Hello,

Our research group studies how people guide loads by hand. For our own benches and those of our partner labs we need a hand-guided parallelogram linkage robot arm, 50 a year. It carries cameras, lamps and probes up and down without tilting them. The benches have no spare power or air, and the labs are clean and dry.

Tools weigh anything up to 1 kg. They hang from an ISO 9409-1-31.5-4-M5 face that points down. We need at least 550 mm of lift, with no more than 150 mm of drift fore and aft, and the tool within 0.5 degrees of upright throughout. Once set up for its tool, the arm should move with 4 N or less at the tool and stay where it is let go, even if 150 g is then added or removed. We must be able to lock it level while we change tools.

People will lean on the tool end with 200 N, locked or against a stop, and knock it sideways with 50 N. Neither may damage it. Students work close by, so any gap that closes should either refuse a 12 mm finger or stay at least 25 mm open.

It bolts to a post with a flat face, wider and taller than the arm, which has clearance holes for four M8 screws on a 16 x 44 mm rectangle, long side upright. The arm may stand up to 80 mm off that face and measure up to 1 m long when level, at any setting. One person hangs it, so keep it under 12 kg.

This is a mid-priced product. A small machine shop will make it on three-axis mills and lathes. There is no money for moulds or dies, and one fitter assembles it with hand tools and a small press.

Regards

---

**Lift, drift and the shape of the parallelogram**

Lift is 2 L sin(swing) and drift is L (1 - cos(swing)). With 60 degrees each way, 318 mm bars would give the 550 mm lift, but drift 159 mm. With 45 degrees I need at least 389 mm. I take 450 mm, for 636 mm of lift and 132 mm of drift.

The bars are 30 mm deep. At the stops a pivot spacing S leaves S cos 45 - 30 between them, so 25 mm of finger room needs at least 78 mm. I take 100 mm. That leaves 41 mm, with room for a 20 mm stop buffer between the bars.

I call the base pivots A (lower) and B (upper), and the end pivots C and D.

**Balancing a tool that changes**

A 1 kg tool adds 9.81 x 0.45 = 4.4 N m about A. Arm and head give about 6.5 N m when empty. A spring could carry this and save some 4 kg. But to balance at every angle its pull must grow from zero in proportion to its length, and its anchor must move for each tool. A weight on the line through A and C balances at every angle by itself, and 12 kg allows it.

At 160 mm behind A the weight must be about 6.51 / (9.81 x 0.16) = 4.1 kg. At 100 mm a 120 mm disc would run into the base at the lower stop. At 250 mm it could weigh 2.65 kg, but trimming for 1 kg would then take 450 / 2.65 = 170 mm of travel, and the arm would be over 1 m long.

Loose add-on weights would add up to 2.8 kg at 160 mm, and each tool would need its own set. So the weight itself moves. The disc is fixed to a 20 x 10 mm steel slide that draws 114 mm out of the tail. Each 100 g of tool takes about 11 mm: the empty arm floats at 2 mm and 1 kg at 112 mm. One M6 screw clamps the slide through a slot in the tail, and the slot's ends are the slide's stops, so a slack screw can't drop the disc.

With the channel for the tail and two flats cut into it, the disc weighs only 2.6 kg. A 19 mm thick back weight on its far face makes up the rest, and its key closes the channel.

**Staying put, without a knob to turn**

150 g is 0.15 x 9.81 x 0.45 = 0.66 N m. A hand-tightened lock would need a second hand at every move, so I put a constant drag in A. Six disc springs are pressed 2.4 mm in all, for about 240 N. A resin-bonded friction lining, keyed and bonded into the lower bar, runs on a hardened stainless plate pressed into the base. At 10.3 mm and a friction of 0.35 that gives 240 x 0.35 x 0.0103 = 0.87 N m. The pressure is 240 N / 360 mm2 = 0.7 MPa.

The spring cap seats on the end of the pin, so nobody can set the force wrongly. A needle bearing between the springs' piston and the bar keeps torque off the cap. After 0.5 mm of wear about a tenth of the force is gone, which leaves 0.78 N m.

**A hand on the locked arm**

The lock is a bought index plunger in the far cheek, whose 7 mm bolt enters the tail. It has to fit between the brake piston and a guard groove, which puts it only 20.7 mm from A. With 200 N on the head it sees 200 x 450 / 20.7 = 4.35 kN. The bolt stands 1 mm across the gap and 5 mm into the bar, so the lever is about 3.5 mm and the bending stress about 450 MPa. That needs a hardened bolt.

Pin A then carries 4.55 kN. Overhung from the side of a block, a 10 mm pin would see at least 4550 x 10 / 98 = 460 MPa. Held on both sides it sees about 270 MPa. So the base is a fork, with the bars in its slot. The bar backs A's two bronze bushes over 14.3 mm, so their pressure is 4550 / (10 x 14.3) = 32 MPa.

The lower bar's section at A, with its bore and recesses, has a modulus of about 2,170 mm3: 90 N m gives 42 MPa. For a 50 N side knock the same section has about 480 mm3. 50 x 520 / 480 is 54 MPa, even if one bar takes it all.

Against a stop, the buffer touches a bar 46 mm from its pivot, so 200 N at the head becomes 200 x 318 / 46 = 1.4 kN on it. An arm that runs away with 1 kg out of balance brings 9.81 x 0.636 J less the brake's 1.4 J, about 5 J. A polyurethane sleeve on a hardened 8 mm dowel is meant to take both.

**What the pieces are made of**

The bars are 6061-T6 flat bar, 30 x 20 mm. In steel the upper bar alone would add 1.3 kg, and 1.7 kg more counterweight. At the front each bar narrows to a 10 mm tongue inside the 20 mm thick end link. It swells back over 22 mm, with no shoulder to nip a finger. Link and tool block are 6061 too; the block is hollowed, because every gram there costs three at the tail.

The base is mild steel. It holds the pressed pins and the plunger's fine thread in cheeks only 9 mm thick. Pins are 42CrMo4, hardened and ground where bushes run. The bushes run dry, since oil would spoil the brake.

Fifty a year pays for no casting pattern, so nearly everything is sawn, milled or turned. That asks for slots a cutter can reach from an open side, and for round corners in the deep ones. In base and link the bores are made while the block is solid and the slot is cut last. Both bars are reamed in one jig, because equal lengths keep the tool upright.

**Closing the slot to fingers**

The 22 mm base slot would take a finger. Two sheet steel shutters ride on the lower bar in grooves, and a printed nylon hood rides on the upper one. The front shutter's tab splits the gap under the upper bar into strips of 7.5 mm. Under the lower bar the slot has no floor, so there is nothing to close on.

**Fitting and service**

A pad stands 26 mm off the base, with four M8 holes. Nothing else reaches its plane, so the post may be any size. There are no motors or cables; a tool's lead is the user's to clip along the upper bar.

The fitter presses in the friction plate, adds buffer and stop pin, and slides the shutters up from below. The lower bar goes in tail first, then bearing, piston, pin, plunger, springs and cap. Upper bar, hood, head and weight follow. The end link is aluminium, so its pins are held by collars with radial screws, which can't twist them loose. The buffer's dowel has a pulling thread. Relining means taking the lower bar out, on the bench.

**Check against the brief**

- Lift and drift: met, 636 and 132 mm against 550 and 150.
- Upright within 0.5 degrees: met fore and aft by calculation, if the base is hung plumb. With 0.05 mm of play at each of four pivots, 0.04 mm at the piston and 0.1 mm of length error, 0.34 / 71 is 0.27 degrees at the stops. Sideways, 0.05 mm of play over the 10 mm end bushes and the 20 mm at the base allows 0.29 + 0.14 = 0.43 degrees. The pins' free ends can also shift 0.025 mm in their cheeks, over 18 and 37 mm, which adds 0.08 + 0.04. At worst that makes 0.55: missed. The pins must be ground to a closer fit, and the tilt is to be tested.
- Tools up to 1 kg: balanced by calculation, with the slide 2 to 112 mm out of its 114. The 2 mm left at each end are worth only 18 g of tool, so the parts must be weighed and the back weight's thickness set to suit. ISO face: met, four M5 on a 31.5 mm circle, facing down.
- 4 N to move: 1.9 N level and 0.87 / (0.45 x cos 45) = 2.7 N at the stops. Holding 150 g: 0.78 N m against 0.66 when worn. Both rest on the friction value, to be tested.
- Locking level: met. The 7 mm bolt enters a 7.3 mm hole with the bars level, which leaves the head about 4 mm of play each way.
- 200 N: the stresses are above; the bar's 42 MPa and pin A's 270 compare with yields of about 240 and 650. A's bushes aren't shown to hold: catalogues often allow sintered bronze only 20 MPa at rest, so their maker must confirm 32, or they must become solid bronze with graphite plugs. The plunger bolt, its hole in the aluminium bar (4350 / (7 x 4) = 155 MPa) and the squeeze of the buffer are to be tested. 50 N sideways: met by calculation for the bars, 54 MPa against 240; the bushes, which it loads at their edges, are to be tested.
- Post: met. Four 8.8 screws grip with about 200 N m, against 200 x 0.574 = 115. The arm stands 46 + 25 = 71 mm off the face, of the 80 allowed.
- Length: met, 560 + 160 + 114 + 60 = 894 mm with the slide right out, against 1 m.
- Mass: met on the estimate of 10 kg, to be weighed.
- Fingers: missed at the tail slide, met elsewhere by calculation, to be tested. With the slide drawn out for 1 kg, about 50 mm of its channel lies open on the near side. The channel is 20 mm wide, so it takes a finger, and the slide nips it on the way back in. Slide and channel must shrink to 11 mm, with a disc screw whose head is smaller than that, and the weight must be worked out anew. The slide can bear it: 4.1 x 9.81 x 0.059 = 2.4 N m on 200 mm3 is 12 MPa. With the slide right in and the arm at its lower stop, a plain round disc 150 mm behind A would come within 16 mm of the base, and a clamp screw at 80 mm would bring its washer within 21 mm. So the disc starts at 160 mm, with a flat 51 mm from its middle on each side of the tail, and the screw at 91 mm. That leaves 160 cos 45 - 51 - 30 = 32 mm and 91 cos 45 - 6 - 30 = 28 mm. But a lean of 200 N squeezes the buffer, and 2 mm there turns the arm another 2.5 degrees, which leaves 26 and 25 mm. The buffer's test must show no more squeeze than that. The back weight sweeps past the post 7 mm off, too close to let a finger in. Its edge is straight and pushes a finger aside, where a sloping face would wedge it. Disc and head pass the post 26 mm off; a 24 mm pad would leave them 1 mm short of the target. The end pins end flush with their collars, also 26 mm off, as pins that stood 5 mm proud would pass at 21 mm. The end link's slot is 11 mm wide, because 12 mm is the finger's own size, and the thrust washers are sunk 1.2 mm in the tongues to suit. It still needs a probe test, as do the guards and the corners where the bars meet base and link.
- Mid price: not costed. Parts and fitting must be priced for 50 a year, and the group asked for its limit.

One habit must be taught: lock the arm before removing a tool. Trimmed for 1 kg and let go empty, it rises with 4.4 N m, less the brake's 0.87 N m. A habit can be forgotten, so the near side of the tool block, which no tool covers, carries a warning label: lock the arm before changing the tool, and reset the weight before unlocking. If that is missed, the head still pushes up with 3.5 / 0.45, about 8 N, and can reach the stop with the 5 J above. This hazard stays open: the group must say whether a label is enough for its students, or the plunger needs a latch that frees it only with the weight reset.

To the research group: the model that follows still has the 20 mm slide. The narrower one, the probe test and the buffer's test protect someone's fingers, so the arm can't be released until it has that slide and has passed both tests, and you have settled the hazard above.

design.py (build123d, millimetres) builds the pieces and their assembly, and ends with product, the parts list, where each made piece names the folder of its shop programs. Its other words: bodies: what moves as one, the first standing still; joins: how the copies of a body hold; joints: a tree, each at 0 in the pose drawn; after: joints that move first; holds_by: the pair that keeps a setting, or hand, or load; stops: copies that meet at the end of a range; loops: pins that close a linkage; followers: pushed along until they touch; order: each copy with the way it comes from, and how far; show: about six seconds of the product at work; stands: false if it is held, hung or bolted down; mounted: what a wall, door or bench holds; carries: the load of its use; yearly: how many are made in a year; spec: the ratings, loads, sizes and flows of such a product; drives: what moves each axis; tools: tool points with their payload; tolerances: datums, sizes and fits that matter, by piece. Part 1 of 2:

FILE: design.py
"""Counterweighted parallelogram arm: one hand-guided axis, balanced by its sliding disc and steadied by a light drag brake in the lower base pivot.

Pivots: A and B are the lower and upper pins of the base block, C and D those of the end link.
"""
import math

from build123d import *


# Linkage
PIVOT_SPACING = 100
BAR_LENGTH = 450
TAIL = 160
POSE = 30
SWING = 45  # degrees each way from level
LEAD_IN = 0.5  # chamfer on bores, forks and pin ends
RUNNING_PLAY = 0.03

# Base block and end link share one outline
BLOCK_WIDTH = 60
BLOCK_END = 30  # from each pivot to its end of the block
BLOCK_HEIGHT = PIVOT_SPACING + 2 * BLOCK_END
PIVOTS = (0, PIVOT_SPACING)

# Base block
BASE_THICK = 40
BASE_SLOT = 22  # the bars swing in a slot
FORK_DEPTH = 31  # from the front face, over the whole height
HUB_DEPTH, HUB_FLOOR = 47, 73  # from this height above A a deeper slot runs out through the top, for the raised bar and the hood
TAIL_WINDOW = 59  # up to this height above A the slot runs right through; the tail stays clear of it while the buffer gives
CORNER = 8  # inside corners of deep pockets
STAND_OFF = 26  # the mounting pad on the far face: nothing reaches its plane, so the support may be a flat plate of any size
PAD_WIDTH, PAD_LENGTH, PAD_AT = 32, 60, 58  # flush with the rear face, its middle PAD_AT above A
MOUNT_PATTERN, MOUNT_THREAD, MOUNT_DEPTH = (16, 44), 8, 16  # four M8 that end inside the pad; 8.8 screws grip with 200 N m
PAD_X, MOUNT_FACE = (PAD_WIDTH - BLOCK_WIDTH) / 2, BASE_THICK / 2 + STAND_OFF

# Finger guards: two shutters and a hood close the slot. They ride on the bars by their own weight, and leave no opening that takes a 12 mm finger.
# The shutters and their grooves get an MoS2 dry film at assembly, so that the sloping bar can't wedge them.
GROOVE_LIP, GROOVE_WIDTH, GROOVE_SPAN, GROOVE_END = 1.5, 2.5, 26, 121  # in both cheeks, behind the front and the rear face; open below
REAR_CHANNEL, REAR_CHANNEL_END = 4.5, 123  # the rear shutter rises in it
SHUTTER_WIDTH, SHUTTER_LENGTH, SHUTTER_THICK, SHUTTER_ROUND = 25.4, 51, 1.9, 1  # the face between the bars slides
TAB_WIDTH, TAB_LENGTH = 7, 11  # the shutter's tab splits the gap under the upper bar
TAB_GROOVE, TAB_GROOVE_DEPTH, TAB_GROOVE_ENDS = 8, 7.5, (20, 60)  # it dips into the upper bar's underside near both stops
SHUTTER_X = BLOCK_WIDTH / 2 - GROOVE_LIP - GROOVE_WIDTH / 2
HOOD_WIDTH, HOOD_KNUCKLE, HOOD_NOSE = BASE_SLOT - 0.8, 6, 2  # the top and the face above the upper bar lift with it
HOOD_HINGE = (HOOD_KNUCKLE + 0.5 + BLOCK_WIDTH / 2 - HUB_DEPTH, BLOCK_END - HOOD_KNUCKLE)  # from B
HOOD_THROAT = (14, 17)  # from B: here its underside turns down to the nose, clear of the bar's hub
HOOD_BORE, HOOD_PIN_LENGTH = 5.4, 35

# Bars
BAR_DEPTH, BAR_THICK = 30, 20
TAIL_END = TAIL + 55  # inside the disc
TONGUE = 10  # bars and end link are equally thick, so each bar ends in a round tongue
TONGUE_LENGTH, TAPER = 60, 22  # from the pin; it then swells to the full bar with no shoulder that could nip a finger

# Tail slide: the disc is fixed to a steel bar that draws out of the tail. One screw clamps it through a slot, whose ends are its stops.
SLIDE_DEPTH, SLIDE_THICK, SLIDE_PLAY, SLIDE_LEAD = 20, 10, 0.2, 1.5
SLIDE_ENDS, SLIDE_FACE = (43, 200), 3  # behind A; its far face lies SLIDE_FACE off the bar's middle
TRIM, CLAMP_AT = 114, 91  # its travel, and its screw's place behind A
TAIL_STEP, TAIL_LIPS = 106, 8  # inside the disc the tail is a channel that opens to the near side
TUNNEL_WIDTH, TUNNEL_ENDS = SLIDE_THICK + 2 * SLIDE_PLAY, (42, 118)  # nearer to A the slide lies in a groove in the underside
TUNNEL_Y, TUNNEL_DEPTH = SLIDE_FACE - TUNNEL_WIDTH / 2, (BAR_DEPTH + SLIDE_DEPTH + SLIDE_PLAY) / 2
WEIGHT_SCREW_LENGTH, WEIGHT_WASHER = 16, (12, 6.4, 1.6)  # a hexagon head on ISO 7089 M6; a spanner reaches it between the tail and the support

# End link
LINK_THICK, LINK_ROUND, LINK_CHAMFER = 20, 5, 0.8
LINK_SLOT = 11  # for the tongues; it refuses a 12 mm finger
SLOT_DEPTH = 30  # from the rear face, over the whole height; the tongues stay clear of its ends while the buffer gives
POCKET_DEPTH, POCKET_WALL = 50, 3  # a deeper pocket, closed at both ends
SPINE = BLOCK_WIDTH - POCKET_DEPTH

# Tool block
TOOL_LENGTH, TOOL_THICK, TOOL_HEIGHT = 80, 40, 100
TOOL_WALL, TOOL_FLOOR = 11, 5  # it is hollowed from the far side, where the rim gives the fingers a grip
TOOL_SCREWS, TOOL_DOWELS = (-20, 20), (-10, 10)  # heights about the middle
TOOL_THREAD, TOOL_SCREW_LENGTH = 6, 20
DOWEL_D, DOWEL_LENGTH = 5, 16
DOWEL_PRESS, DOWEL_SLIP = 4.98, 5.03
DOWEL_SLOT = 6.5  # the lower dowel only clocks the block
FLANGE_CIRCLE, FLANGE_THREAD = 31.5, 5  # ISO 9409-1-31.5-4-M5 on the underside, centred by its recess alone
FLANGE_RECESS, FLANGE_RECESS_DEPTH, FLANGE_PIN = 20, 4, 5
LABEL_WIDTH, LABEL_HEIGHT, LABEL_THICK, LABEL_ROUND = 60, 40, 0.5, 3  # the warning on the near side

# Counterweight. With the bars level, the disc with its slide and back weight (4.1 kg) gives 6.43 N m about A, and the bars and the head 6.51.
# So the empty arm floats with the slide 2 out, and the rated 1 kg with it 112 out: 11 mm for each 100 g.
DISC_D, DISC_THICK = 120, 40
DISC_FLAT = 51  # from the axis: one flat faces the base at the lower stop and keeps 25 clear of it, the other keeps the disc in balance
CHANNEL_WIDTH, CHANNEL_END = 30.8, TAIL_END - TAIL + 1  # the tail, as extruded, enters a channel in the far face
TAIL_GAP = 0.5  # between the tail's faces and the weight
CHANNEL_DEPTH = DISC_THICK / 2 - SLIDE_FACE + TAIL_LIPS + TAIL_GAP
SEAT_DEPTH, SEAT_END = DISC_THICK / 2 - SLIDE_FACE + SLIDE_THICK, 52  # the slide's seat in the channel's floor clocks the disc
MOUTH_DEPTH, MOUTH_FROM = (DISC_THICK + BAR_THICK) / 2 + TAIL_GAP, 45  # at the rim the channel takes the full tail
BACK_D, BACK_THICK = 94, 19  # the back weight: its straight edge pushes a finger aside, and it passes the support too close to let one in
KEY_LENGTH, KEY_WIDTH, KEY_HEIGHT = 100, CHANNEL_WIDTH - 0.4, (DISC_THICK - BAR_THICK) / 2 - TAIL_GAP  # its key lies in the channel
BACK_SCREWS, BACK_THREAD_DEPTH = (-28, 28), 10
M6_BORE, M6_BORE_DEPTH = 11, 7  # counterbore for ISO 4762
DISC_SCREW_LENGTH, DISC_SCREW_SUNK = 20, 0.3  # it draws the slide to its seat by the disc's pin

# Pins and caps
PIN_D, HEAD_D, PIN_OVERALL = 10, 20, 50
JOURNAL = PIN_D - RUNNING_PLAY
CAP_GAP = 0.2  # caps and collars stand clear of their cheeks
BASE_HEAD, END_HEAD = (PIN_OVERALL - BASE_THICK) / 2, (PIN_OVERALL - LINK_THICK) / 2
BASE_SHANK, DISC_SHANK = BASE_THICK + CAP_GAP, DISC_THICK - SEAT_DEPTH - TAIL_GAP
BASE_CAP = BASE_HEAD - CAP_GAP
RELIEF_D, RELIEF_WIDTH = 9.4, 0.8  # grinding relief under the head
LAND_D, BASE_LAND, END_LAND = 10.03, 5.8, 3.8  # a press land under each head keeps the pin from turning
CAP_THREAD, CAP_THREAD_DEPTH = 6, 13
BASE_SCREW_LENGTH = 16
M6_CLEAR, M6_SINK = 6.6, 13.44  # for ISO 4762 and ISO 10642 screws
COLLAR_D, COLLAR_WIDTH, COLLAR_THREAD, SET_SCREW_LENGTH = 20, 10, 5, 6  # DIN 705 A 10 at C and D: its screw is radial, so tightening it can't turn the pin
NECK_D, NECK_WIDTH = 9, 6  # the set screw's tip lies in a neck of the pin
NECK_AT = LINK_THICK + CAP_GAP + COLLAR_WIDTH / 2
END_SHANK = NECK_AT + COLLAR_WIDTH / 2  # flush with the collar, to pass the support 25 clear

# Bearings. Each bush is pressed in on a sizing mandrel, so its bore is sized last, to 10 H7.
BUSH_SEAT, BUSH_D, BUSH_LENGTH = 14, 14.04, 10  # ISO 2795 sizes, s7 in an H7 seat; dry running, as oil would spoil the brake
WASHER_D, WASHER_BORE, WASHER_THICK = 26, 14.5, 1.5
WASHER_SEAT, TONGUE_SEAT, SEAT_PLAY = 0.7, 1.2, 0.3  # leaves 0.2 between each washer and its cheek

# Drag brake: 240 N on one dry lining of 360 mm2 (0.7 MPa), at 10.3 mm and a friction of 0.35, hold 0.87 N m: 2 N at the head, or a trim that is 0.2 kg out.
# The cap seats on the pin, so the force is fixed and can't be eased. The springs' curve is flat there: 0.5 of wear takes a tenth off it.
# Both friction faces are fast in their links, so it holds with no backlash. The springs press through a needle bearing, so no torque reaches the cap.
LINING_LENGTH, LINING_WIDTH, LINING_THICK = 27, 24, 3  # keyed and bonded in a pocket of the lower bar; renewed after 0.5 of wear
LINING_SEAT = 2.2
PLATE_SEAT_D, PLATE_D, PLATE_BORE, PLATE_SEAT = 28, 28.05, 11, 3  # the hardened friction plate, pressed into the near cheek
PLATE_FACE = LINING_SEAT - LINING_THICK - BAR_THICK / 2
PLATE_THICK = PLATE_FACE + BASE_SLOT / 2 + PLATE_SEAT
THRUST_D, THRUST_BORE, THRUST_CAGE, THRUST_RACE = 28, 15, 2, 1  # AXK 1528 between two AS 1528
THRUST_SEAT = 3.5  # in the far face of the lower bar
PISTON_BORE, PISTON_PLAY, PISTON_LENGTH = 28.5, 0.04, 8.5  # the piston slides in the far cheek and carries the pin
PISTON_FACE = BAR_THICK / 2 - THRUST_SEAT + THRUST_CAGE + 2 * THRUST_RACE
SPRING_D, SPRING_BORE, SPRING_THICK, SPRING_FREE, SPRING_FITTED = 20, 10.2, 0.5, 1.15, 0.75  # DIN 2093 C 20
SPRINGS, SPRING_ROOM = 6, 21  # in series, pressed 2.4 in all
SPRING_TOP = BASE_THICK / 2 + CAP_GAP
SPRING_SEAT = SPRING_TOP - SPRINGS * SPRING_FITTED
SPRING_ROOM_DEPTH = PISTON_FACE + PISTON_LENGTH - SPRING_SEAT
SPRING_CAP_D = 23  # hardened, and 1.5 wider all round than the rim of the spring that bears on it
CAP_SOCKET, CAP_SOCKET_DEPTH = 10.1, 3  # the pin's end stands in the cap, so that it guides the whole stack while that is still free
BRAKE_SHANK, SPRING_CAP = BASE_SHANK + CAP_SOCKET_DEPTH, BASE_CAP + CAP_SOCKET_DEPTH

# Parking plunger: it locks the lower bar level, for changing the tool and sliding the disc, and bears a hand that leans on the parked arm.
PARK_AT, PARK_DROP, PARK_THREAD = 20.2, 4.5, 10  # behind and below A, in the far cheek, between the piston and the shutter's groove; fine pitch
PARK_HOLE, PARK_HOLE_DEPTH = 7.3, 6  # in the far face of the tail
BOLT_D, BOLT_STROKE = 7, 6
PLUNGER_SHANK, PLUNGER_FLATS, PLUNGER_HEXAGON = 9, 12, 5  # its thread ends flush with the inside of the cheek
KNOB_D, KNOB_HEIGHT = 16, 10

# Stop: one buffer behind the front shutter meets the lower bar at the top of the swing and the upper bar at the bottom
BUFFER_D, BUFFER_LENGTH = 20, BASE_SLOT
STOP_PIN_D, STOP_PIN_LENGTH, STOP_PIN_PRESS = 8, 40, 7.98
STOP_PIN_DEPTH = 36.5  # from the far face, blind in the near cheek
PULL_THREAD, PULL_DEPTH = 5, 8  # ISO 8735: the pin is drawn by this thread when the buffer is renewed

PITCH = {5: 0.8, 6: 1, 8: 1.25, 10: 1}
TAP_DRILL = {5: 4.2, 6: 5, 8: 6.8, 10: 9}
TAP_RUN_OUT = 2  # pitches of drilled hole below a blind thread

NEAR, FAR = (0, -1, 0), (0, 1, 0)
MOUNT_HOLES = [(PAD_X + i * MOUNT_PATTERN[0] / 2, PAD_AT + k * MOUNT_PATTERN[1] / 2) for i, k in ((-1, -1), (1, -1), (1, 1), (-1, 1))]
FLANGE_HOLES = [(TOOL_LENGTH / 2 + FLANGE_CIRCLE / 2 * math.cos(a), FLANGE_CIRCLE / 2 * math.sin(a)) for a in map(math.radians, range(45, 360, 90))]
POCKET_LENGTH = BLOCK_HEIGHT - 2 * POCKET_WALL
SIN, COS = math.sin(math.radians(SWING)), math.cos(math.radians(SWING))
STOP_X, STOP_Z = (PIVOT_SPACING * COS - BAR_DEPTH - BUFFER_D) / 2 / SIN, PIVOT_SPACING / 2


def facing(origin, normal):
    return Plane(origin=origin, z_dir=normal)


def bore(plane, d, depth, lead=LEAD_IN):
    """A hole with a chamfered mouth, into the piece that is being built."""
    with Locations(plane):
        Cylinder(d / 2, depth, align=(Align.CENTER, Align.CENTER, Align.MAX), mode=Mode.SUBTRACT)
        if lead:
            Cone(d / 2, d / 2 + lead, lead, align=(Align.CENTER, Align.CENTER, Align.MAX), mode=Mode.SUBTRACT)


def tapped(plane, d, depth):
    bore(plane, d, depth, 0)
    bore(plane, TAP_DRILL[d], depth + TAP_RUN_OUT * PITCH[d], 0)


def cross_bore(x, z, d, thick):
    """A pivot hole along Y, chamfered on both faces."""
    for way in (NEAR, FAR):
        bore(facing((x, way[1] * thick / 2, z), way), d, thick)


def fork_mouth(x, way, width):
    """The section of the chamfers on both lips of a slot in the face at x; way points out of that face."""
    with BuildSketch(Plane.XY.offset(-BLOCK_END)) as section:
        lip, root = width / 2 + LEAD_IN, x - way * LEAD_IN
        with BuildLine():
            Polyline((x, -lip), (x, lip), (root, width / 2), (root, -width / 2), close=True)
        make_face()
    return section.sketch


def half_section(*points):
    """Radius and height of each corner of a round piece."""
    with BuildSketch(Plane.XZ) as section:
        with BuildLine():
            Polyline(*points, close=True)
        make_face()
    return section.sketch


def ring(outside, inside, height, lead=0):
    with BuildPart() as part:
        with BuildSketch():
            Circle(outside / 2)
            Circle(inside / 2, mode=Mode.SUBTRACT)
        extrude(amount=height)
        if lead:
            chamfer(part.edges().filter_by(GeomType.CIRCLE), lead)
    return part.part


def on_bar(x, angle, clear=0):
    """The height above a pivot of its bar's upper edge, x ahead of the pivot, or of a line clear above that edge."""
    return (BAR_DEPTH / 2 + clear) / math.cos(math.radians(angle)) + x * math.tan(math.radians(angle))


def make_base_block():
    """Origin on A. A fork that opens forward: the lower bar passes right through, the upper bar ends in it."""
    half, far = BLOCK_WIDTH / 2, BASE_THICK / 2
    front, by_top = Plane.YZ.offset(half), (Align.CENTER, Align.MAX)
    with BuildPart() as part:
        with Locations((0, 0, PIVOT_SPACING / 2)):
            Box(BLOCK_WIDTH, BASE_THICK, BLOCK_HEIGHT)
        with Locations((PAD_X, far, PAD_AT)):
            Box(PAD_WIDTH, STAND_OFF, PAD_LENGTH, align=(Align.CENTER, Align.MIN, Align.CENTER))
        for x, z in MOUNT_HOLES:
            tapped(facing((x, MOUNT_FACE, z), FAR), MOUNT_THREAD, MOUNT_DEPTH)
        for z in PIVOTS:
            cross_bore(0, z, PIN_D, BASE_THICK)
        bore(facing((0, far, 0), FAR), PISTON_BORE, far)
        bore(facing((0, 0, 0), FAR), PLATE_SEAT_D, BASE_SLOT / 2 + PLATE_SEAT, 0)
        bore(facing((STOP_X, far, STOP_Z), FAR), STOP_PIN_PRESS, STOP_PIN_DEPTH)
        bore(facing((HOOD_HINGE[0], far, PIVOT_SPACING + HOOD_HINGE[1]), FAR), DOWEL_PRESS, HOOD_PIN_LENGTH)
        bore(facing((-PARK_AT, far, -PARK_DROP), FAR), PARK_THREAD, far, 0)
        with Locations((half, 0, PIVOT_SPACING / 2)):
            Box(2 * FORK_DEPTH, BASE_SLOT, BLOCK_HEIGHT, mode=Mode.SUBTRACT)
        with BuildSketch(front):
            with Locations((0, HUB_FLOOR)):
                RectangleRounded(BASE_SLOT, BLOCK_HEIGHT, CORNER, align=(Align.CENTER, Align.MIN))
        extrude(amount=-HUB_DEPTH, mode=Mode.SUBTRACT)
        with BuildSketch(front):
            with Locations((0, TAIL_WINDOW)):
                RectangleRounded(BASE_SLOT, BLOCK_HEIGHT, CORNER, align=by_top)
        extrude(amount=-BLOCK_WIDTH, mode=Mode.SUBTRACT)
        with BuildSketch(Plane.YZ.offset(-half)):
            with Locations((0, REAR_CHANNEL_END)):
                RectangleRounded(BASE_SLOT, BLOCK_HEIGHT, CORNER, align=by_top)
        extrude(amount=REAR_CHANNEL, mode=Mode.SUBTRACT)
        for x in (SHUTTER_X, -SHUTTER_X):
            with BuildSketch(Plane.YZ.offset(x)):
                with Locations((0, GROOVE_END - BLOCK_HEIGHT)):
                    SlotOverall(2 * BLOCK_HEIGHT, GROOVE_SPAN, rotation=90)
            extrude(amount=GROOVE_WIDTH / 2, both=True, mode=Mode.SUBTRACT)
        extrude(fork_mouth(half, 1, BASE_SLOT), BLOCK_HEIGHT, dir=(0, 0, 1), mode=Mode.SUBTRACT)
    return part.part


def make_shutter():
    """Flat on z = 0; origin in the middle of the edge that rides on the lower bar."""
    with BuildPart() as part:
        with BuildSketch() as flat:
            Rectangle(SHUTTER_WIDTH, SHUTTER_LENGTH, align=(Align.CENTER, Align.MIN))
            Rectangle(TAB_WIDTH, SHUTTER_LENGTH + TAB_LENGTH, align=(Align.CENTER, Align.MIN))
            fillet(flat.vertices(), SHUTTER_ROUND)
        extrude(amount=SHUTTER_THICK)
    return part.part


def make_hood():
    """Origin on B, X forward and Y upward."""
    (x, y), front = HOOD_HINGE, BLOCK_WIDTH / 2
    nose = (front - HOOD_NOSE, on_bar(front - HOOD_NOSE, -POSE, HOOD_NOSE))
    with BuildPart() as part:
        with BuildSketch():
            Polygon((x, BLOCK_END), (x, y - HOOD_KNUCKLE), HOOD_THROAT, (nose[0] - HOOD_NOSE, nose[1]), (front, nose[1]), (front, BLOCK_END), align=None)
            with Locations(nose):
                Circle(HOOD_NOSE)
            with Locations(HOOD_HINGE):
                Circle(HOOD_KNUCKLE)
        extrude(amount=HOOD_WIDTH / 2, both=True)
        for way in (-1, 1):
            bore(facing((x, y, way * HOOD_WIDTH / 2), (0, 0, way)), HOOD_BORE, HOOD_WIDTH)
    return part.part


def beside_tongue():
    """What is cut from both sides of a bar's front end, seen from above."""
    root, end = BAR_LENGTH - TONGUE_LENGTH, BAR_LENGTH + BAR_DEPTH
    with BuildSketch() as waste:
        Polygon((root - TAPER, BAR_THICK / 2), (root, TONGUE / 2), (end, TONGUE / 2), (end, BAR_THICK / 2), align=None)
        mirror(about=Plane.XZ)
    return waste.sketch


def bush_seat(x, thick, way, recess_d, recess):
    """One side of a pivot in a bar: a recess for what bears sideways, and half of the hole for the bushes."""
    face = facing((x, way[1] * thick / 2, 0), way)
    bore(face, recess_d + SEAT_PLAY, recess, 0)
    bore(face.offset(-recess), BUSH_SEAT, thick / 2)


def underside_groove(ends, y, width, depth):
    """A groove with round ends along a bar, into the piece that is being built."""
    with BuildSketch(Plane.XY.offset(-BAR_DEPTH / 2)) as groove:
        SlotCenterPoint((sum(ends) / 2, y), (ends[0], y), width)
    extrude(groove.sketch, depth, dir=(0, 0, 1), mode=Mode.SUBTRACT)


def bar(tail):
    """Origin on the base pivot, X along the bar. The bar with the tail also carries the brake and the slide."""
    rear = BAR_DEPTH / 2 - TAIL_END if tail else 0
    with BuildPart() as part:
        with BuildSketch(Plane.XZ):
            SlotCenterPoint(((rear + BAR_LENGTH) / 2, 0), (BAR_LENGTH, 0), BAR_DEPTH)
        extrude(amount=BAR_THICK / 2, both=True)
        extrude(beside_tongue(), BAR_DEPTH, dir=(0, 0, 1), both=True, mode=Mode.SUBTRACT)
        for way in (NEAR, FAR):
            bush_seat(BAR_LENGTH, TONGUE, way, WASHER_D, TONGUE_SEAT)
        if tail:
            bush_seat(0, BAR_THICK, NEAR, LINING_WIDTH, LINING_SEAT)
            bush_seat(0, BAR_THICK, FAR, THRUST_D, THRUST_SEAT)
            with BuildSketch(Plane.XZ.offset(BAR_THICK / 2)):
                SlotOverall(LINING_LENGTH + SEAT_PLAY, LINING_WIDTH + SEAT_PLAY)
            extrude(amount=-LINING_SEAT, mode=Mode.SUBTRACT)
            bore(facing((-PARK_AT, BAR_THICK / 2, -PARK_DROP), FAR), PARK_HOLE, PARK_HOLE_DEPTH)
            with Locations((-TAIL_STEP, SLIDE_FACE - TAIL_LIPS, 0)):
                Box(TAIL_END, BAR_THICK, BAR_DEPTH, align=(Align.MAX, Align.MAX, Align.CENTER), mode=Mode.SUBTRACT)
            with BuildSketch(Plane.XZ.offset(-SLIDE_FACE)):
                SlotCenterPoint((-TAIL_END, 0), (-TUNNEL_ENDS[1], 0), SLIDE_DEPTH + SLIDE_PLAY)
            extrude(amount=TAIL_LIPS, mode=Mode.SUBTRACT)
            underside_groove([-x for x in TUNNEL_ENDS], TUNNEL_Y, TUNNEL_WIDTH, TUNNEL_DEPTH)
            with BuildSketch(Plane.XZ):
                SlotCenterPoint((-CLAMP_AT - TRIM / 2, 0), (-CLAMP_AT, 0), M6_CLEAR)
            extrude(amount=-BAR_THICK / 2, mode=Mode.SUBTRACT)
        else:
            for way in (NEAR, FAR):
                bush_seat(0, BAR_THICK, way, WASHER_D, WASHER_SEAT)
            underside_groove(TAB_GROOVE_ENDS, 0, TAB_GROOVE, TAB_GROOVE_DEPTH)
    return part.part


def make_lower_bar():
    return bar(tail=True)


def make_upper_bar():
    return bar(tail=False)


def make_end_link():
    """Origin on C. A channel that opens rearward, with a deeper pocket for the tongues."""
    half = BLOCK_WIDTH / 2
    with BuildPart() as part:
        with BuildSketch(Plane.XY.offset(-BLOCK_END)):
            RectangleRounded(BLOCK_WIDTH, LINK_THICK, LINK_ROUND)
        extrude(amount=BLOCK_HEIGHT)
        chamfer([edge for end in part.faces().filter_by(Axis.Z) for edge in end.edges()], LINK_CHAMFER)
        for z in PIVOTS:
            cross_bore(0, z, PIN_D, LINK_THICK)
        with Locations((-half, 0, PIVOT_SPACING / 2)):
            Box(2 * SLOT_DEPTH, LINK_SLOT, BLOCK_HEIGHT, mode=Mode.SUBTRACT)
        with BuildSketch(Plane.YZ.offset(-half)):
            with Locations((0, PIVOT_SPACING / 2)):
                SlotOverall(POCKET_LENGTH, LINK_SLOT, rotation=90)
        extrude(amount=POCKET_DEPTH, mode=Mode.SUBTRACT)
        extrude(fork_mouth(-half, -1, LINK_SLOT), BLOCK_HEIGHT, dir=(0, 0, 1), mode=Mode.SUBTRACT)
        for z in TOOL_SCREWS:
            bore(facing((half, 0, PIVOT_SPACING / 2 + z), (1, 0, 0)), M6_CLEAR, SPINE)
        for z in TOOL_DOWELS:
            bore(facing((half, 0, PIVOT_SPACING / 2 + z), (1, 0, 0)), DOWEL_PRESS, SPINE)
    return part.part


def make_tool_block():
    """Origin in the middle of the face that seats on the end link."""
    rear, down = (-1, 0, 0), (0, 0, -1)
    with BuildPart() as part:
        Box(TOOL_LENGTH, TOOL_THICK, TOOL_HEIGHT, align=(Align.MIN, Align.CENTER, Align.CENTER))
        with BuildSketch(Plane.XZ.offset(-TOOL_THICK / 2)):
            with Locations((TOOL_LENGTH / 2, 0)):
                RectangleRounded(TOOL_LENGTH - 2 * TOOL_WALL, TOOL_HEIGHT - 2 * TOOL_WALL, CORNER)
        extrude(amount=TOOL_THICK - TOOL_FLOOR, mode=Mode.SUBTRACT)
        for z in TOOL_SCREWS:
            bore(facing((0, 0, z), rear), TOOL_THREAD, TOOL_WALL, 0)
        bore(facing((0, 0, TOOL_DOWELS[1]), rear), DOWEL_SLIP, TOOL_WALL)
        with BuildSketch(Plane.YZ):
            with Locations((0, TOOL_DOWELS[0])):
                SlotOverall(DOWEL_SLOT, DOWEL_SLIP, rotation=90)
        extrude(amount=TOOL_WALL, mode=Mode.SUBTRACT)
        chamfer(part.faces().sort_by(Axis.X)[0].inner_wires().sort_by(Axis.Z)[1].edges(), LEAD_IN)
        bore(facing((TOOL_LENGTH / 2, 0, -TOOL_HEIGHT / 2), down), FLANGE_RECESS, FLANGE_RECESS_DEPTH)
        bore(facing(((TOOL_LENGTH + FLANGE_CIRCLE) / 2, 0, -TOOL_HEIGHT / 2), down), FLANGE_PIN, TOOL_WALL)
        for x, y in FLANGE_HOLES:
            bore(facing((x, y, -TOOL_HEIGHT / 2), down), FLANGE_THREAD, TOOL_WALL, 0)
    return part.part


def make_counterweight():
    """Axis along Z, far face up; the channel for the tail runs out along X."""
    top = Plane.XY.offset(DISC_THICK / 2)
    with BuildPart() as part:
        Cylinder(DISC_D / 2, DISC_THICK)
        chamfer(part.edges().filter_by(GeomType.CIRCLE), LEAD_IN)
        for turn in (-SWING, SWING):
            with Locations(Rot(0, 0, turn) * Pos(DISC_FLAT, 0, 0)):
                Box(DISC_D, DISC_D, 2 * DISC_THICK, align=(Align.MIN, Align.CENTER, Align.CENTER), mode=Mode.SUBTRACT)
        bore(facing((0, 0, -DISC_THICK / 2), (0, 0, -1)), PIN_D, DISC_THICK)
        for end, width, depth in ((CHANNEL_END, CHANNEL_WIDTH, CHANNEL_DEPTH), (SEAT_END, SLIDE_DEPTH + SLIDE_PLAY, SEAT_DEPTH)):
            with BuildSketch(top):
                with Locations((DISC_D - end, 0)):
                    SlotOverall(2 * DISC_D, width)
            extrude(amount=-depth, mode=Mode.SUBTRACT)
        with BuildSketch(top):
            with Locations((MOUTH_FROM, 0)):
                RectangleRounded(DISC_D, CHANNEL_WIDTH, CORNER, align=(Align.MIN, Align.CENTER))
        extrude(amount=-MOUTH_DEPTH, mode=Mode.SUBTRACT)
        for y in BACK_SCREWS:
            tapped(facing((0, y, DISC_THICK / 2), (0, 0, 1)), CAP_THREAD, BACK_THREAD_DEPTH)
    return part.part


def make_tail_slide():
    """Origin on the disc's pin, on the face that seats in the disc; X points to A."""
    with BuildPart() as part:
        with Locations((TAIL - sum(SLIDE_ENDS) / 2, 0, SLIDE_THICK / 2)):
            Box(SLIDE_ENDS[1] - SLIDE_ENDS[0], SLIDE_DEPTH, SLIDE_THICK)
        chamfer(part.faces().sort_by(Axis.X)[-1].edges(), SLIDE_LEAD)
        with Locations((0, 0, SLIDE_THICK)):
            CounterSinkHole(M6_CLEAR / 2, M6_SINK / 2 + DISC_SCREW_SUNK, counter_sink_angle=90)
        bore(facing((TAIL - CLAMP_AT, 0, SLIDE_THICK), (0, 0, 1)), CAP_THREAD, SLIDE_THICK, 0)
    return part.part


def make_back_weight():
    """Origin in the middle of the face that seats on the disc; the key runs along X."""
    with BuildPart() as part:
        Cylinder(BACK_D / 2, BACK_THICK, align=(Align.CENTER, Align.CENTER, Align.MIN))
        chamfer(part.edges().filter_by(GeomType.CIRCLE).sort_by(Axis.Z)[-1], LEAD_IN)
        with BuildSketch():
            SlotOverall(KEY_LENGTH, KEY_WIDTH)
        extrude(amount=-KEY_HEIGHT)
        chamfer(part.faces().sort_by(Axis.Z)[0].edges(), LEAD_IN)
        with Locations(*[(0, y, BACK_THICK) for y in BACK_SCREWS]):
            CounterBoreHole(M6_CLEAR / 2, M6_BORE / 2, M6_BORE_DEPTH)
    return part.part


def pin_section(head, shank, land):
    """Origin under the head, shank along Z. The press land ends at land."""
    r, c = JOURNAL / 2, LEAD_IN
    return half_section(
        (0, -head), (HEAD_D / 2 - c, -head), (HEAD_D / 2, c - head), (HEAD_D / 2, 0), (RELIEF_D / 2, 0), (RELIEF_D / 2, RELIEF_WIDTH),
        (LAND_D / 2, RELIEF_WIDTH), (LAND_D / 2, land - c), (r, land), (r, shank - c), (r - c, shank), (0, shank))


def tapped_pin(shank):
    """Pressed into steel, where the land holds 16 N m against the 8 of the screw in its end."""
    with BuildPart() as part:
        revolve(pin_section(BASE_HEAD, shank, BASE_LAND), Axis.Z)
        tapped(Plane.XY.offset(shank), CAP_THREAD, CAP_THREAD_DEPTH)
    return part.part


def make_base_pin():
    return tapped_pin(BASE_SHANK)


def make_brake_pin():
    return tapped_pin(BRAKE_SHANK)


def make_disc_pin():
    return tapped_pin(DISC_SHANK)


def make_end_pin():
    with BuildPart() as part:
        revolve(pin_section(END_HEAD, END_SHANK, END_LAND), Axis.Z)
        with BuildSketch(Plane.XY.offset(NECK_AT)):
            Circle(PIN_D)
            Circle(NECK_D / 2, mode=Mode.SUBTRACT)
        extrude(amount=NECK_WIDTH / 2, both=True, mode=Mode.SUBTRACT)
    return part.part


def cap(d, height, socket=0):
    """The far head of a pin, with its screw sunk flush; socket: how deep the pin's end stands in it."""
    with BuildPart() as part:
        Cylinder(d / 2, height, align=(Align.CENTER, Align.CENTER, Align.MIN))
        chamfer(part.edges().filter_by(GeomType.CIRCLE).sort_by(Axis.Z)[-1], LEAD_IN)
        with Locations((0, 0, height)):
            CounterSinkHole(M6_CLEAR / 2, M6_SINK / 2, counter_sink_angle=90)
        if socket:
            bore(facing((0, 0, 0), (0, 0, -1)), CAP_SOCKET, socket)
    return part.part


def make_base_cap():
    return cap(HEAD_D, BASE_CAP)


def make_spring_cap():
    return cap(SPRING_CAP_D, SPRING_CAP, CAP_SOCKET_DEPTH)


def make_brake_piston():
    """The face that presses on the needle bearing lies on z = 0."""
    outside = (PISTON_BORE - PISTON_PLAY) / 2
    with BuildPart() as part:
        Cylinder(outside, PISTON_LENGTH, align=(Align.CENTER, Align.CENTER, Align.MIN))
        chamfer(part.edges().filter_by(GeomType.CIRCLE), LEAD_IN)
        bore(facing((0, 0, 0), (0, 0, -1)), PIN_D, PISTON_LENGTH)
        bore(Plane.XY.offset(PISTON_LENGTH), SPRING_ROOM, SPRING_ROOM_DEPTH)
    return part.part


def make_brake_lining():
    with BuildPart() as part:
        with BuildSketch():
            SlotOverall(LINING_LENGTH, LINING_WIDTH)
            Circle(WASHER_BORE / 2, mode=Mode.SUBTRACT)
        extrude(amount=LINING_THICK)
    return part.part


def make_friction_plate():
    return ring(PLATE_D, PLATE_BORE, PLATE_THICK, LEAD_IN)


def make_thrust_washer():
    return ring(WASHER_D, WASHER_BORE, WASHER_THICK)


# Bought pieces


def make_bush():
    return ring(BUSH_D, PIN_D, BUSH_LENGTH, 0.3)


def make_disc_spring():
    cone = SPRING_FITTED - SPRING_THICK
    with BuildPart() as part:
        revolve(half_section((SPRING_BORE / 2, 0), (SPRING_D / 2, cone), (SPRING_D / 2, SPRING_FITTED), (SPRING_BORE / 2, SPRING_THICK)), Axis.Z)
    return part.part


def make_thrust_bearing():
    """The needle cage, with the race that lies in the bar."""
    return ring(THRUST_D, THRUST_BORE, THRUST_CAGE + THRUST_RACE)


def make_thrust_race():
    return ring(THRUST_D, THRUST_BORE, THRUST_RACE)


def make_weight_washer():
    return ring(*WEIGHT_WASHER)


def make_warning_label():
    with BuildPart() as part:
        with BuildSketch():
            RectangleRounded(LABEL_WIDTH, LABEL_HEIGHT, LABEL_ROUND)
        extrude(amount=LABEL_THICK)
    return part.part


def make_end_collar():
    """Its tapped hole runs out along X."""
    with BuildPart() as part:
        add(ring(COLLAR_D, PIN_D, COLLAR_WIDTH, LEAD_IN))
        bore(facing((COLLAR_D / 2, 0, COLLAR_WIDTH / 2), (1, 0, 0)), COLLAR_THREAD, COLLAR_D / 2, 0)
    return part.part


def hexagon(flats, height):
    """A hexagon with its corners chamfered."""
    corner, c = flats / math.sqrt(3), flats * 0.062
    with BuildPart() as part:
        with BuildSketch():
            RegularPolygon(flats / 2, 6, major_radius=False)
        extrude(amount=height)
        revolve(half_section((0, 0), (flats / 2, 0), (corner, c), (corner, height - c), (flats / 2, height), (0, height)), Axis.Z, mode=Mode.INTERSECT)
    return part.part


def make_parking_plunger():
    """Origin under its hexagon; the thread points to -Z."""
    with BuildPart() as part:
        add(hexagon(PLUNGER_FLATS, PLUNGER_HEXAGON))
        Cylinder(PARK_THREAD / 2, PLUNGER_SHANK, align=(Align.CENTER, Align.CENTER, Align.MAX))
        Cylinder(PARK_THREAD / 2, PLUNGER_HEXAGON + BOLT_STROKE, align=(Align.CENTER, Align.CENTER, Align.MIN))
        Hole(BOLT_D / 2 + RUNNING_PLAY)
    return part.part


def make_parking_bolt():
    """The plunger's bolt and knob, about the same origin. Let in, the knob's skirt seats on the hexagon."""
    r, skirt, c = BOLT_D / 2, PLUNGER_HEXAGON + BOLT_STROKE, LEAD_IN
    hollow, knob, top = PARK_THREAD / 2 + 0.2, KNOB_D / 2, skirt + KNOB_HEIGHT
    with BuildPart() as part:
        revolve(half_section((0, -PLUNGER_SHANK), (r - c, -PLUNGER_SHANK), (r, c - PLUNGER_SHANK), (r, skirt + BOLT_STROKE), (hollow, skirt + BOLT_STROKE),
                             (hollow, skirt), (knob - 2, skirt), (knob - 2, top - 5), (knob, top - 3), (knob, top - 1), (knob - 1, top), (0, top)), Axis.Z)
    return part.part


def make_weight_screw():
    with BuildPart() as part:
        add(hexagon(10, 4))
        Cylinder(CAP_THREAD / 2, WEIGHT_SCREW_LENGTH, align=(Align.CENTER, Align.CENTER, Align.MAX))
        chamfer(part.edges().sort_by(Axis.Z)[0], 0.6)
    return part.part


def make_stop_buffer():
    return ring(BUFFER_D, STOP_PIN_D, BUFFER_LENGTH)


def screw(d, length, head, key, socket_depth):
    """head: its corners from the shank to the top face, as radius and height."""
    top, tip = head[-1][1], min(0.12 * d, 0.6)
    with BuildPart() as part:
        revolve(half_section((0, -length), (d / 2 - tip, -length), (d / 2, tip - length), *head, (0, top)), Axis.Z)
        with BuildSketch(Plane.XY.offset(top)):
            RegularPolygon(key / 2, 6, major_radius=False)
        extrude(amount=-socket_depth, mode=Mode.SUBTRACT)
    return part.part


def countersunk_screw(length):
    return screw(CAP_THREAD, length, [(CAP_THREAD / 2, (CAP_THREAD - M6_SINK) / 2), (M6_SINK / 2, 0)], 4, 2.6)


def make_base_pin_screw():
    return countersunk_screw(BASE_SCREW_LENGTH)


def make_disc_pin_screw():
    return countersunk_screw(DISC_SCREW_LENGTH)


def make_collar_screw():
    return screw(COLLAR_THREAD, SET_SCREW_LENGTH, [(COLLAR_THREAD / 2, 0)], 2.5, 2.3)


def make_cap_screw():
    return screw(TOOL_THREAD, TOOL_SCREW_LENGTH, [(3, 0), (5, 0), (5, 5.4), (4.5, 6)], 5, 3.3)


def dowel(d, length):
    with BuildPart() as part:
        Cylinder(d / 2, length, align=(Align.CENTER, Align.CENTER, Align.MIN))
        chamfer(part.edges().filter_by(GeomType.CIRCLE), d / 10)
    return part.part


def make_tool_dowel():
    return dowel(DOWEL_D, DOWEL_LENGTH)


def make_hood_pin():
    return dowel(DOWEL_D, HOOD_PIN_LENGTH)


def make_stop_pin():
    with BuildPart() as part:
        add(dowel(STOP_PIN_D, STOP_PIN_LENGTH))
        tapped(Plane.XY.offset(STOP_PIN_LENGTH), PULL_THREAD, PULL_DEPTH)
    return part.part


ALONG = Vector(math.cos(math.radians(POSE)), 0, -math.sin(math.radians(POSE)))
A = Vector(0, 0, BLOCK_END - ALONG.Z * BAR_LENGTH)
B = A + Vector(0, 0, PIVOT_SPACING)
C, D = A + ALONG * BAR_LENGTH, B + ALONG * BAR_LENGTH
DISC = A - ALONG * TAIL
CLAMP = A - ALONG * CLAMP_AT
STOP, PARK = A + Vector(STOP_X, 0, STOP_Z), A + Vector(-PARK_AT, 0, -PARK_DROP)
HINGE = B + Vector(HOOD_HINGE[0], 0, HOOD_HINGE[1])
TOOL = (C + D) / 2 + Vector(BLOCK_WIDTH / 2, 0, 0)
FLANGE = TOOL + Vector(TOOL_LENGTH / 2, 0, -TOOL_HEIGHT / 2)


def across(point, y, turn=0):
    """On a pivot's axis at y, with the piece's Z toward the far side; turn tips its X downward."""
    return Location(point + Vector(0, y, 0), (0, turn, 0)) * Rot(-90, 0, 0)


def washer_places(point, thick, seat):
    return [across(point, seat - thick / 2 - WASHER_THICK), across(point, thick / 2 - seat)]


def spring_place(k):
    """Every other spring is turned over, so that the stack begins and ends with a rim."""
    low = SPRING_SEAT + k * SPRING_FITTED
    return across(A, low) if k % 2 else across(A, low + SPRING_FITTED) * Rot(180, 0, 0)


def shutter_height(x, angle):
    """Above A: the shutter at x stands on the lower bar with whichever of its edges meets it first."""
    return max(on_bar(x + k * SHUTTER_THICK / 2, angle) for k in (-1, 1))


def shutter_place(x):
    return Plane(origin=A + Vector(x - SHUTTER_THICK / 2, 0, shutter_height(x, -POSE)), x_dir=FAR, z_dir=(1, 0, 0)).location


def hood_angle(angle):
    """The slope from the hood's hinge to its nose, when the nose lies on the upper bar."""
    x, z = HOOD_HINGE
    nose = BLOCK_WIDTH / 2 - HOOD_NOSE
    arm = math.hypot(nose - x, on_bar(nose, -POSE, HOOD_NOSE) - z)
    return angle - math.degrees(math.asin((z - on_bar(x, angle, HOOD_NOSE)) * math.cos(math.radians(angle)) / arm))

if __name__ == "__main__":
    base_screw, end_pin, collar, collar_screw, shutter = make_base_pin_screw(), make_end_pin(), make_end_collar(), make_collar_screw(), make_shutter()
    bush, washer, spring, cap_screw, tool_dowel = make_bush(), make_thrust_washer(), make_disc_spring(), make_cap_screw(), make_tool_dowel()
    bush_places = [(A, -BUSH_LENGTH), (A, 0), (C, -BUSH_LENGTH / 2), (B, -BUSH_LENGTH), (B, 0), (D, -BUSH_LENGTH / 2)]
    thrust_places = washer_places(C, TONGUE, TONGUE_SEAT) + washer_places(B, BAR_THICK, WASHER_SEAT) + washer_places(D, TONGUE, TONGUE_SEAT)
    collar_places = [across(point, LINK_THICK / 2 + CAP_GAP, turn) for point, turn in ((C, 90), (D, -90))]
    in_collar = Location((NECK_D / 2 + SET_SCREW_LENGTH, 0, COLLAR_WIDTH / 2), (0, 90, 0))
    rearward, back_place = Rot(0, -90, 0), across(DISC, DISC_THICK / 2, POSE)
    assembly = Compound(children=[
        Location(A) * make_base_block(),  # Base block-1
        Location(A, (0, POSE, 0)) * make_lower_bar(),  # Lower bar-1
        Location(B, (0, POSE, 0)) * make_upper_bar(),  # Upper bar-1
        Location(C) * make_end_link(),  # End link-1
        Location(TOOL) * make_tool_block(),  # Tool block-1
        across(TOOL + Vector(TOOL_LENGTH / 2, 0, 0), -TOOL_THICK / 2 - LABEL_THICK) * make_warning_label(),  # Warning label-1
        across(DISC, 0, POSE) * make_counterweight(),  # Counterweight-1
        across(DISC, -DISC_THICK / 2) * make_disc_pin(),  # Disc pin-1
        across(DISC, SLIDE_FACE - SLIDE_THICK, POSE) * make_tail_slide(),  # Tail slide-1
        across(DISC, SLIDE_FACE - DISC_SCREW_SUNK) * make_disc_pin_screw(),  # Disc pin screw, thread lock-1
        back_place * make_back_weight(),  # Back weight-1
        *[back_place * Pos(0, y, BACK_THICK - M6_BORE_DEPTH) * cap_screw for y in BACK_SCREWS],  # Back weight screw, thread lock
        across(CLAMP, BAR_THICK / 2) * make_weight_washer(),  # Weight washer-1
        across(CLAMP, BAR_THICK / 2 + WEIGHT_WASHER[2]) * make_weight_screw(),  # Weight screw, thread lock-1
        across(B, -BASE_THICK / 2) * make_base_pin(),  # Base pin-1
        across(B, BASE_THICK / 2 + CAP_GAP) * make_base_cap(),  # Base cap-1
        *[across(point, y) * base_screw for point, y in ((B, PIN_OVERALL / 2), (A, SPRING_TOP + SPRING_CAP))],  # Base pin screw, thread lock
        *[across(point, -LINK_THICK / 2) * end_pin for point in (C, D)],  # End pin
        *[place * collar for place in collar_places],  # End collar
        *[place * in_collar * collar_screw for place in collar_places],  # Collar screw, thread lock
        *[across(point, y) * bush for point, y in bush_places],  # Bush
        *[place * washer for place in thrust_places],  # Thrust washer
        across(A, -BASE_THICK / 2) * make_brake_pin(),  # Brake pin-1
        across(A, PLATE_FACE - PLATE_THICK) * make_friction_plate(),  # Friction plate-1
        across(A, PLATE_FACE, POSE) * make_brake_lining(),  # Brake lining-1
        across(A, BAR_THICK / 2 - THRUST_SEAT) * make_thrust_bearing(),  # Thrust bearing-1
        across(A, PISTON_FACE - THRUST_RACE) * make_thrust_race(),  # Thrust race-1
        across(A, PISTON_FACE) * make_brake_piston(),  # Brake piston-1
        *[spring_place(k) * spring for k in range(SPRINGS)],  # Disc spring
        across(A, SPRING_TOP) * make_spring_cap(),  # Spring cap-1
        across(PARK, BASE_THICK / 2) * make_parking_plunger(),  # Parking plunger-1
        across(PARK, BASE_THICK / 2) * make_parking_bolt(),  # Parking bolt-1
        across(STOP, -BUFFER_LENGTH / 2) * make_stop_buffer(),  # Stop buffer-1
        across(STOP, BASE_THICK / 2 - STOP_PIN_DEPTH) * make_stop_pin(),  # Stop pin-1
        *[shutter_place(x) * shutter for x in (SHUTTER_X, -SHUTTER_X)],  # Shutter
        Location(B, (90, 0, 0)) * make_hood(),  # Hood-1
        across(HINGE, BASE_THICK / 2 - HOOD_PIN_LENGTH) * make_hood_pin(),  # Hood pin-1
        *[Location(TOOL + Vector(-SPINE, 0, z)) * rearward * cap_screw for z in TOOL_SCREWS],  # Tool screw, thread lock
        *[Location(TOOL + Vector(DOWEL_LENGTH / 2, 0, z)) * rearward * tool_dowel for z in TOOL_DOWELS],  # Tool dowel
    ])


def xyz(point):
    return [round(v, 3) for v in point]


def copies(name, *numbers):
    return [f"{name}-{n}" for n in numbers]


def put(names, way=None, travel=30):
    names = [names] if isinstance(names, str) else names
    return {"put": names, "from": xyz(way), "travel": travel} if way else {"put": names}


def made(folder, material, finish, **more):
    return {"folder": folder, "material": material, "finish": finish, **more}


def thread(d, start, end, male=False):
    return {"male": male, "d": d, "pitch": PITCH[d], "from": xyz(start), "to": xyz(end)}


def shutter_joint(name, x):
    heights = sorted(round(shutter_height(x, angle) - shutter_height(x, -POSE), 1) for angle in (-SWING, SWING))
    return {"name": name, "type": "slide", "on": "base", "moves": name, "at": xyz(shutter_place(x).position), "axis": xyz(UP), "range": heights}


# The thread lock is a nylon patch, so that the weight can be set again
BASE_SCREW, DISC_SCREW, COLLAR_SCREW = "Base pin screw, thread lock", "Disc pin screw, thread lock", "Collar screw, thread lock"
WEIGHT_SCREW, BACK_SCREW, TOOL_SCREW = "Weight screw, thread lock", "Back weight screw, thread lock", "Tool screw, thread lock"
NEEDLE_BEARING = "needle thrust bearing AXK 1528 with two AS 1528 races, 15 x 28 x 4"
PLUNGER = f"index plunger with rest position, M{PARK_THREAD} x {PITCH[PARK_THREAD]}, hardened bolt {BOLT_D}, stroke {BOLT_STROKE}"
ALUMINIUM, STEEL, BLACKENED = "aluminium 6061-T6", "mild steel S235", "blackened steel"
BLACK_ANODISED, CLEAR_ANODISED, BLACK_OXIDE = "#191c21 anodised", "#a0a5ad anodised", "#474e57 oxide"
REAR, FRONT, UP, DOWN = (-1, 0, 0), (1, 0, 0), (0, 0, 1), (0, 0, -1)
LOWEST, PARKED, HIGHEST = POSE - SWING, POSE, POSE + SWING

product = {
    "name": "Counterweighted parallelogram linkage robot arm, hand-guided",
    "yearly": 50,
    "pieces": {
        "Base block": made("base_block", STEEL, BLACK_OXIDE, threads=[
            thread(MOUNT_THREAD, (x, MOUNT_FACE, z), (x, MOUNT_FACE - MOUNT_DEPTH, z)) for x, z in MOUNT_HOLES]),
        "Lower bar": made("lower_bar", ALUMINIUM, BLACK_ANODISED),
        "Upper bar": made("upper_bar", ALUMINIUM, BLACK_ANODISED),
        "End link": made("end_link", ALUMINIUM, CLEAR_ANODISED),
        "Tool block": made("tool_block", ALUMINIUM, CLEAR_ANODISED, threads=[
            thread(FLANGE_THREAD, (x, y, -TOOL_HEIGHT / 2), (x, y, TOOL_WALL - TOOL_HEIGHT / 2)) for x, y in FLANGE_HOLES]),
        "Counterweight": made("counterweight", STEEL, BLACK_OXIDE),
        "Tail slide": made("tail_slide", STEEL, BLACK_OXIDE),
        "Back weight": made("back_weight", STEEL, BLACK_OXIDE),
        "Base pin": made("base_pin", "alloy steel 42CrMo4", BLACKENED),
        "Brake pin": made("brake_pin", "alloy steel 42CrMo4", BLACKENED),
        "Disc pin": made("disc_pin", "alloy steel 42CrMo4", BLACKENED),
        "End pin": made("end_pin", "alloy steel 42CrMo4", BLACKENED),
        "Base cap": made("base_cap", "free-cutting steel 11SMnPb30", BLACKENED),
        "Spring cap": made("spring_cap", "alloy steel 42CrMo4", BLACKENED),
        "Shutter": made("shutter", "steel DC01", BLACK_OXIDE),
        "Hood": made("hood", "PA12", "#474e57 plastic"),
        "Brake piston": made("brake_piston", "steel C45", BLACKENED),
        "Friction plate": made("friction_plate", "stainless steel 420", "stainless steel"),
        "Brake lining": made("brake_lining", "phenolic laminate", "brown plastic"),
        "Thrust washer": made("thrust_washer", "acetal (POM)", "white plastic"),
        "Bush": {"bought": "dry-running graphite bronze bush, sintered, 10 x 14 x 10", "material": "sintered bronze", "finish": "bronze", "grams": 5},
        "Thrust bearing": {"bought": NEEDLE_BEARING, "material": "bearing steel 100Cr6", "finish": "steel", "grams": 7},
        "Thrust race": {"bought": NEEDLE_BEARING, "material": "bearing steel 100Cr6", "finish": "steel", "grams": 3},
        "Disc spring": {"bought": f"disc spring to DIN 2093, {SPRING_D} x {SPRING_BORE} x {SPRING_THICK}, free height {SPRING_FREE}",
                        "material": "spring steel", "finish": BLACKENED, "grams": 0.9},
        "Stop buffer": {"bought": f"polyurethane buffer sleeve {BUFFER_D} x {STOP_PIN_D} x {BUFFER_LENGTH}, 95 Shore A", "material": "TPU", "finish": "black rubber", "grams": 7},
        "Parking plunger": {"bought": PLUNGER, "material": "steel C45", "finish": BLACKENED, "grams": 8,
                            "threads": [thread(PARK_THREAD, (0, 0, 0), (0, 0, -PLUNGER_SHANK), male=True)]},
        "Parking bolt": {"bought": PLUNGER, "material": "steel C45", "finish": BLACKENED, "grams": 10},
        "End collar": {"bought": f"shaft collar DIN 705 A, {PIN_D} x {COLLAR_D} x {COLLAR_WIDTH}", "material": "free-cutting steel 11SMnPb30", "finish": BLACKENED, "grams": 17,
                       "threads": [thread(COLLAR_THREAD, (COLLAR_D / 2, 0, COLLAR_WIDTH / 2), (PIN_D / 2, 0, COLLAR_WIDTH / 2))]},
        BASE_SCREW: {"bought": f"ISO10642 M{CAP_THREAD}x{BASE_SCREW_LENGTH}", "finish": BLACKENED},
        DISC_SCREW: {"bought": f"ISO10642 M{CAP_THREAD}x{DISC_SCREW_LENGTH}", "finish": BLACKENED},
        COLLAR_SCREW: {"bought": f"ISO4026 M{COLLAR_THREAD}x{SET_SCREW_LENGTH}", "finish": BLACKENED},
        WEIGHT_SCREW: {"bought": f"ISO4017 M{CAP_THREAD}x{WEIGHT_SCREW_LENGTH}", "finish": BLACKENED},
        **{name: {"bought": f"ISO4762 M{TOOL_THREAD}x{TOOL_SCREW_LENGTH}", "finish": BLACKENED} for name in (TOOL_SCREW, BACK_SCREW)},
        "Weight washer": {"bought": f"ISO7089 M{CAP_THREAD}"},
        "Warning label": {"bought": f"self-adhesive aluminium label, {LABEL_WIDTH} x {LABEL_HEIGHT} x {LABEL_THICK}, printed: "
                                    "LOCK THE ARM BEFORE CHANGING THE TOOL. RESET THE WEIGHT BEFORE UNLOCKING.",
                          "material": ALUMINIUM, "finish": "#e0b020 anodised", "grams": 3},
        "Hood pin": {"bought": f"ISO2338 {DOWEL_D}x{HOOD_PIN_LENGTH}"},
        "Tool dowel": {"bought": f"ISO2338 {DOWEL_D}x{DOWEL_LENGTH}"},
        "Stop pin": {"bought": f"hardened pull dowel ISO 8735, {STOP_PIN_D} x {STOP_PIN_LENGTH}", "material": "bearing steel 100Cr6", "finish": "steel", "grams": 14,
                     "threads": [thread(PULL_THREAD, (0, 0, STOP_PIN_LENGTH), (0, 0, STOP_PIN_LENGTH - PULL_DEPTH))]},
    },
    "bodies": {
        "base": ["Base block-1"],
        "lower bar": ["Lower bar-1", *copies("Bush", 1, 2, 3), "Brake lining-1", "Thrust bearing-1", *copies("Thrust washer", 1, 2)],
        "weight": ["Counterweight-1", "Disc pin-1", "Tail slide-1", f"{DISC_SCREW}-1", "Back weight-1", *copies(BACK_SCREW, 1, 2), "Weight washer-1", f"{WEIGHT_SCREW}-1"],
        "upper bar": ["Upper bar-1", *copies("Bush", 4, 5, 6), *copies("Thrust washer", 3, 4, 5, 6)],  # all thrust washers float in their recesses
        "end link": ["End link-1", "Tool block-1", "Warning label-1", *[c for name in ("End pin", "End collar", COLLAR_SCREW, TOOL_SCREW, "Tool dowel") for c in copies(name, 1, 2)]],
        "parking bolt": ["Parking bolt-1"],
        "front shutter": ["Shutter-1"],
        "rear shutter": ["Shutter-2"],
        "hood": ["Hood-1"],
    },
    "joins": [
        *[[c, "Lower bar-1", "press"] for c in copies("Bush", 1, 2, 3)],
        *[[c, "Upper bar-1", "press"] for c in copies("Bush", 4, 5, 6)],
        ["Brake lining-1", "Lower bar-1", "glue"],
        ["Warning label-1", "Tool block-1", "glue"],
        *[[c, "Base block-1", "press"] for c in ("Friction plate-1", "Brake pin-1", "Base pin-1", "Stop pin-1", "Hood pin-1")],
        ["Disc pin-1", "Counterweight-1", "press"],
        *[[c, "End link-1", "press"] for c in copies("End pin", 1, 2) + copies("Tool dowel", 1, 2)],
    ],
    "joints": [
        {"name": "lift", "type": "hinge", "on": "base", "moves": "lower bar", "at": xyz(A), "axis": xyz(NEAR), "range": [LOWEST, HIGHEST],
         "holds_by": ["Friction plate-1", "Brake lining-1"]},
        # These two follow through the loop, and end at the stops of the lift
        {"name": "upper pivot", "type": "hinge", "on": "base", "moves": "upper bar", "at": xyz(B), "axis": xyz(NEAR), "range": [LOWEST, HIGHEST]},
        {"name": "wrist pivot", "type": "hinge", "on": "lower bar", "moves": "end link", "at": xyz(C), "axis": xyz(FAR), "range": [LOWEST, HIGHEST]},
        {"name": "trim", "type": "slide", "on": "lower bar", "moves": "weight", "at": xyz(CLAMP), "axis": xyz(-ALONG), "range": [0, TRIM],
         "holds_by": ["Tail slide-1", "Lower bar-1"]},
        {"name": "park", "type": "slide", "on": "base", "moves": "parking bolt", "at": xyz(PARK), "axis": xyz(NEAR), "range": [0, BOLT_STROKE],
         "after": {"lift": PARKED}, "holds_by": ["Parking plunger-1", "Parking bolt-1"]},
        shutter_joint("front shutter", SHUTTER_X),
        shutter_joint("rear shutter", -SHUTTER_X),
        {"name": "hood", "type": "hinge", "on": "base", "moves": "hood", "at": xyz(HINGE), "axis": xyz(NEAR),
         "range": [round(hood_angle(angle) - hood_angle(-POSE), 1) for angle in (-SWING, SWING)]},
    ],
    "followers": [
        {"joint": "front shutter", "between": ["Shutter-1", "Lower bar-1"], "toward": -1},
        {"joint": "rear shutter", "between": ["Shutter-2", "Lower bar-1"], "toward": -1},
        {"joint": "hood", "between": ["Hood-1", "Upper bar-1"], "toward": -1},
    ],
    "loops": [{"between": ["upper bar", "end link"], "at": xyz(D), "axis": xyz(FAR)}],
    "stops": [
        {"joint": "lift", "at": LOWEST, "between": ["Upper bar-1", "Stop buffer-1"]},
        {"joint": "lift", "at": HIGHEST, "between": ["Lower bar-1", "Stop buffer-1"]},
        *[{"joint": "trim", "at": end, "between": [f"{WEIGHT_SCREW}-1", "Lower bar-1"]} for end in (0, TRIM)],
    ],
    "drives": [],  # a bare axis, moved by hand: it has no motor, cable or board
    "tools": [{"on": "Tool block-1", "at": xyz(FLANGE), "payload_kg": 1}],
    "carries": [{"on": ["Tool block-1"], "newtons": 10}],  # with the slide drawn out for it, or parked
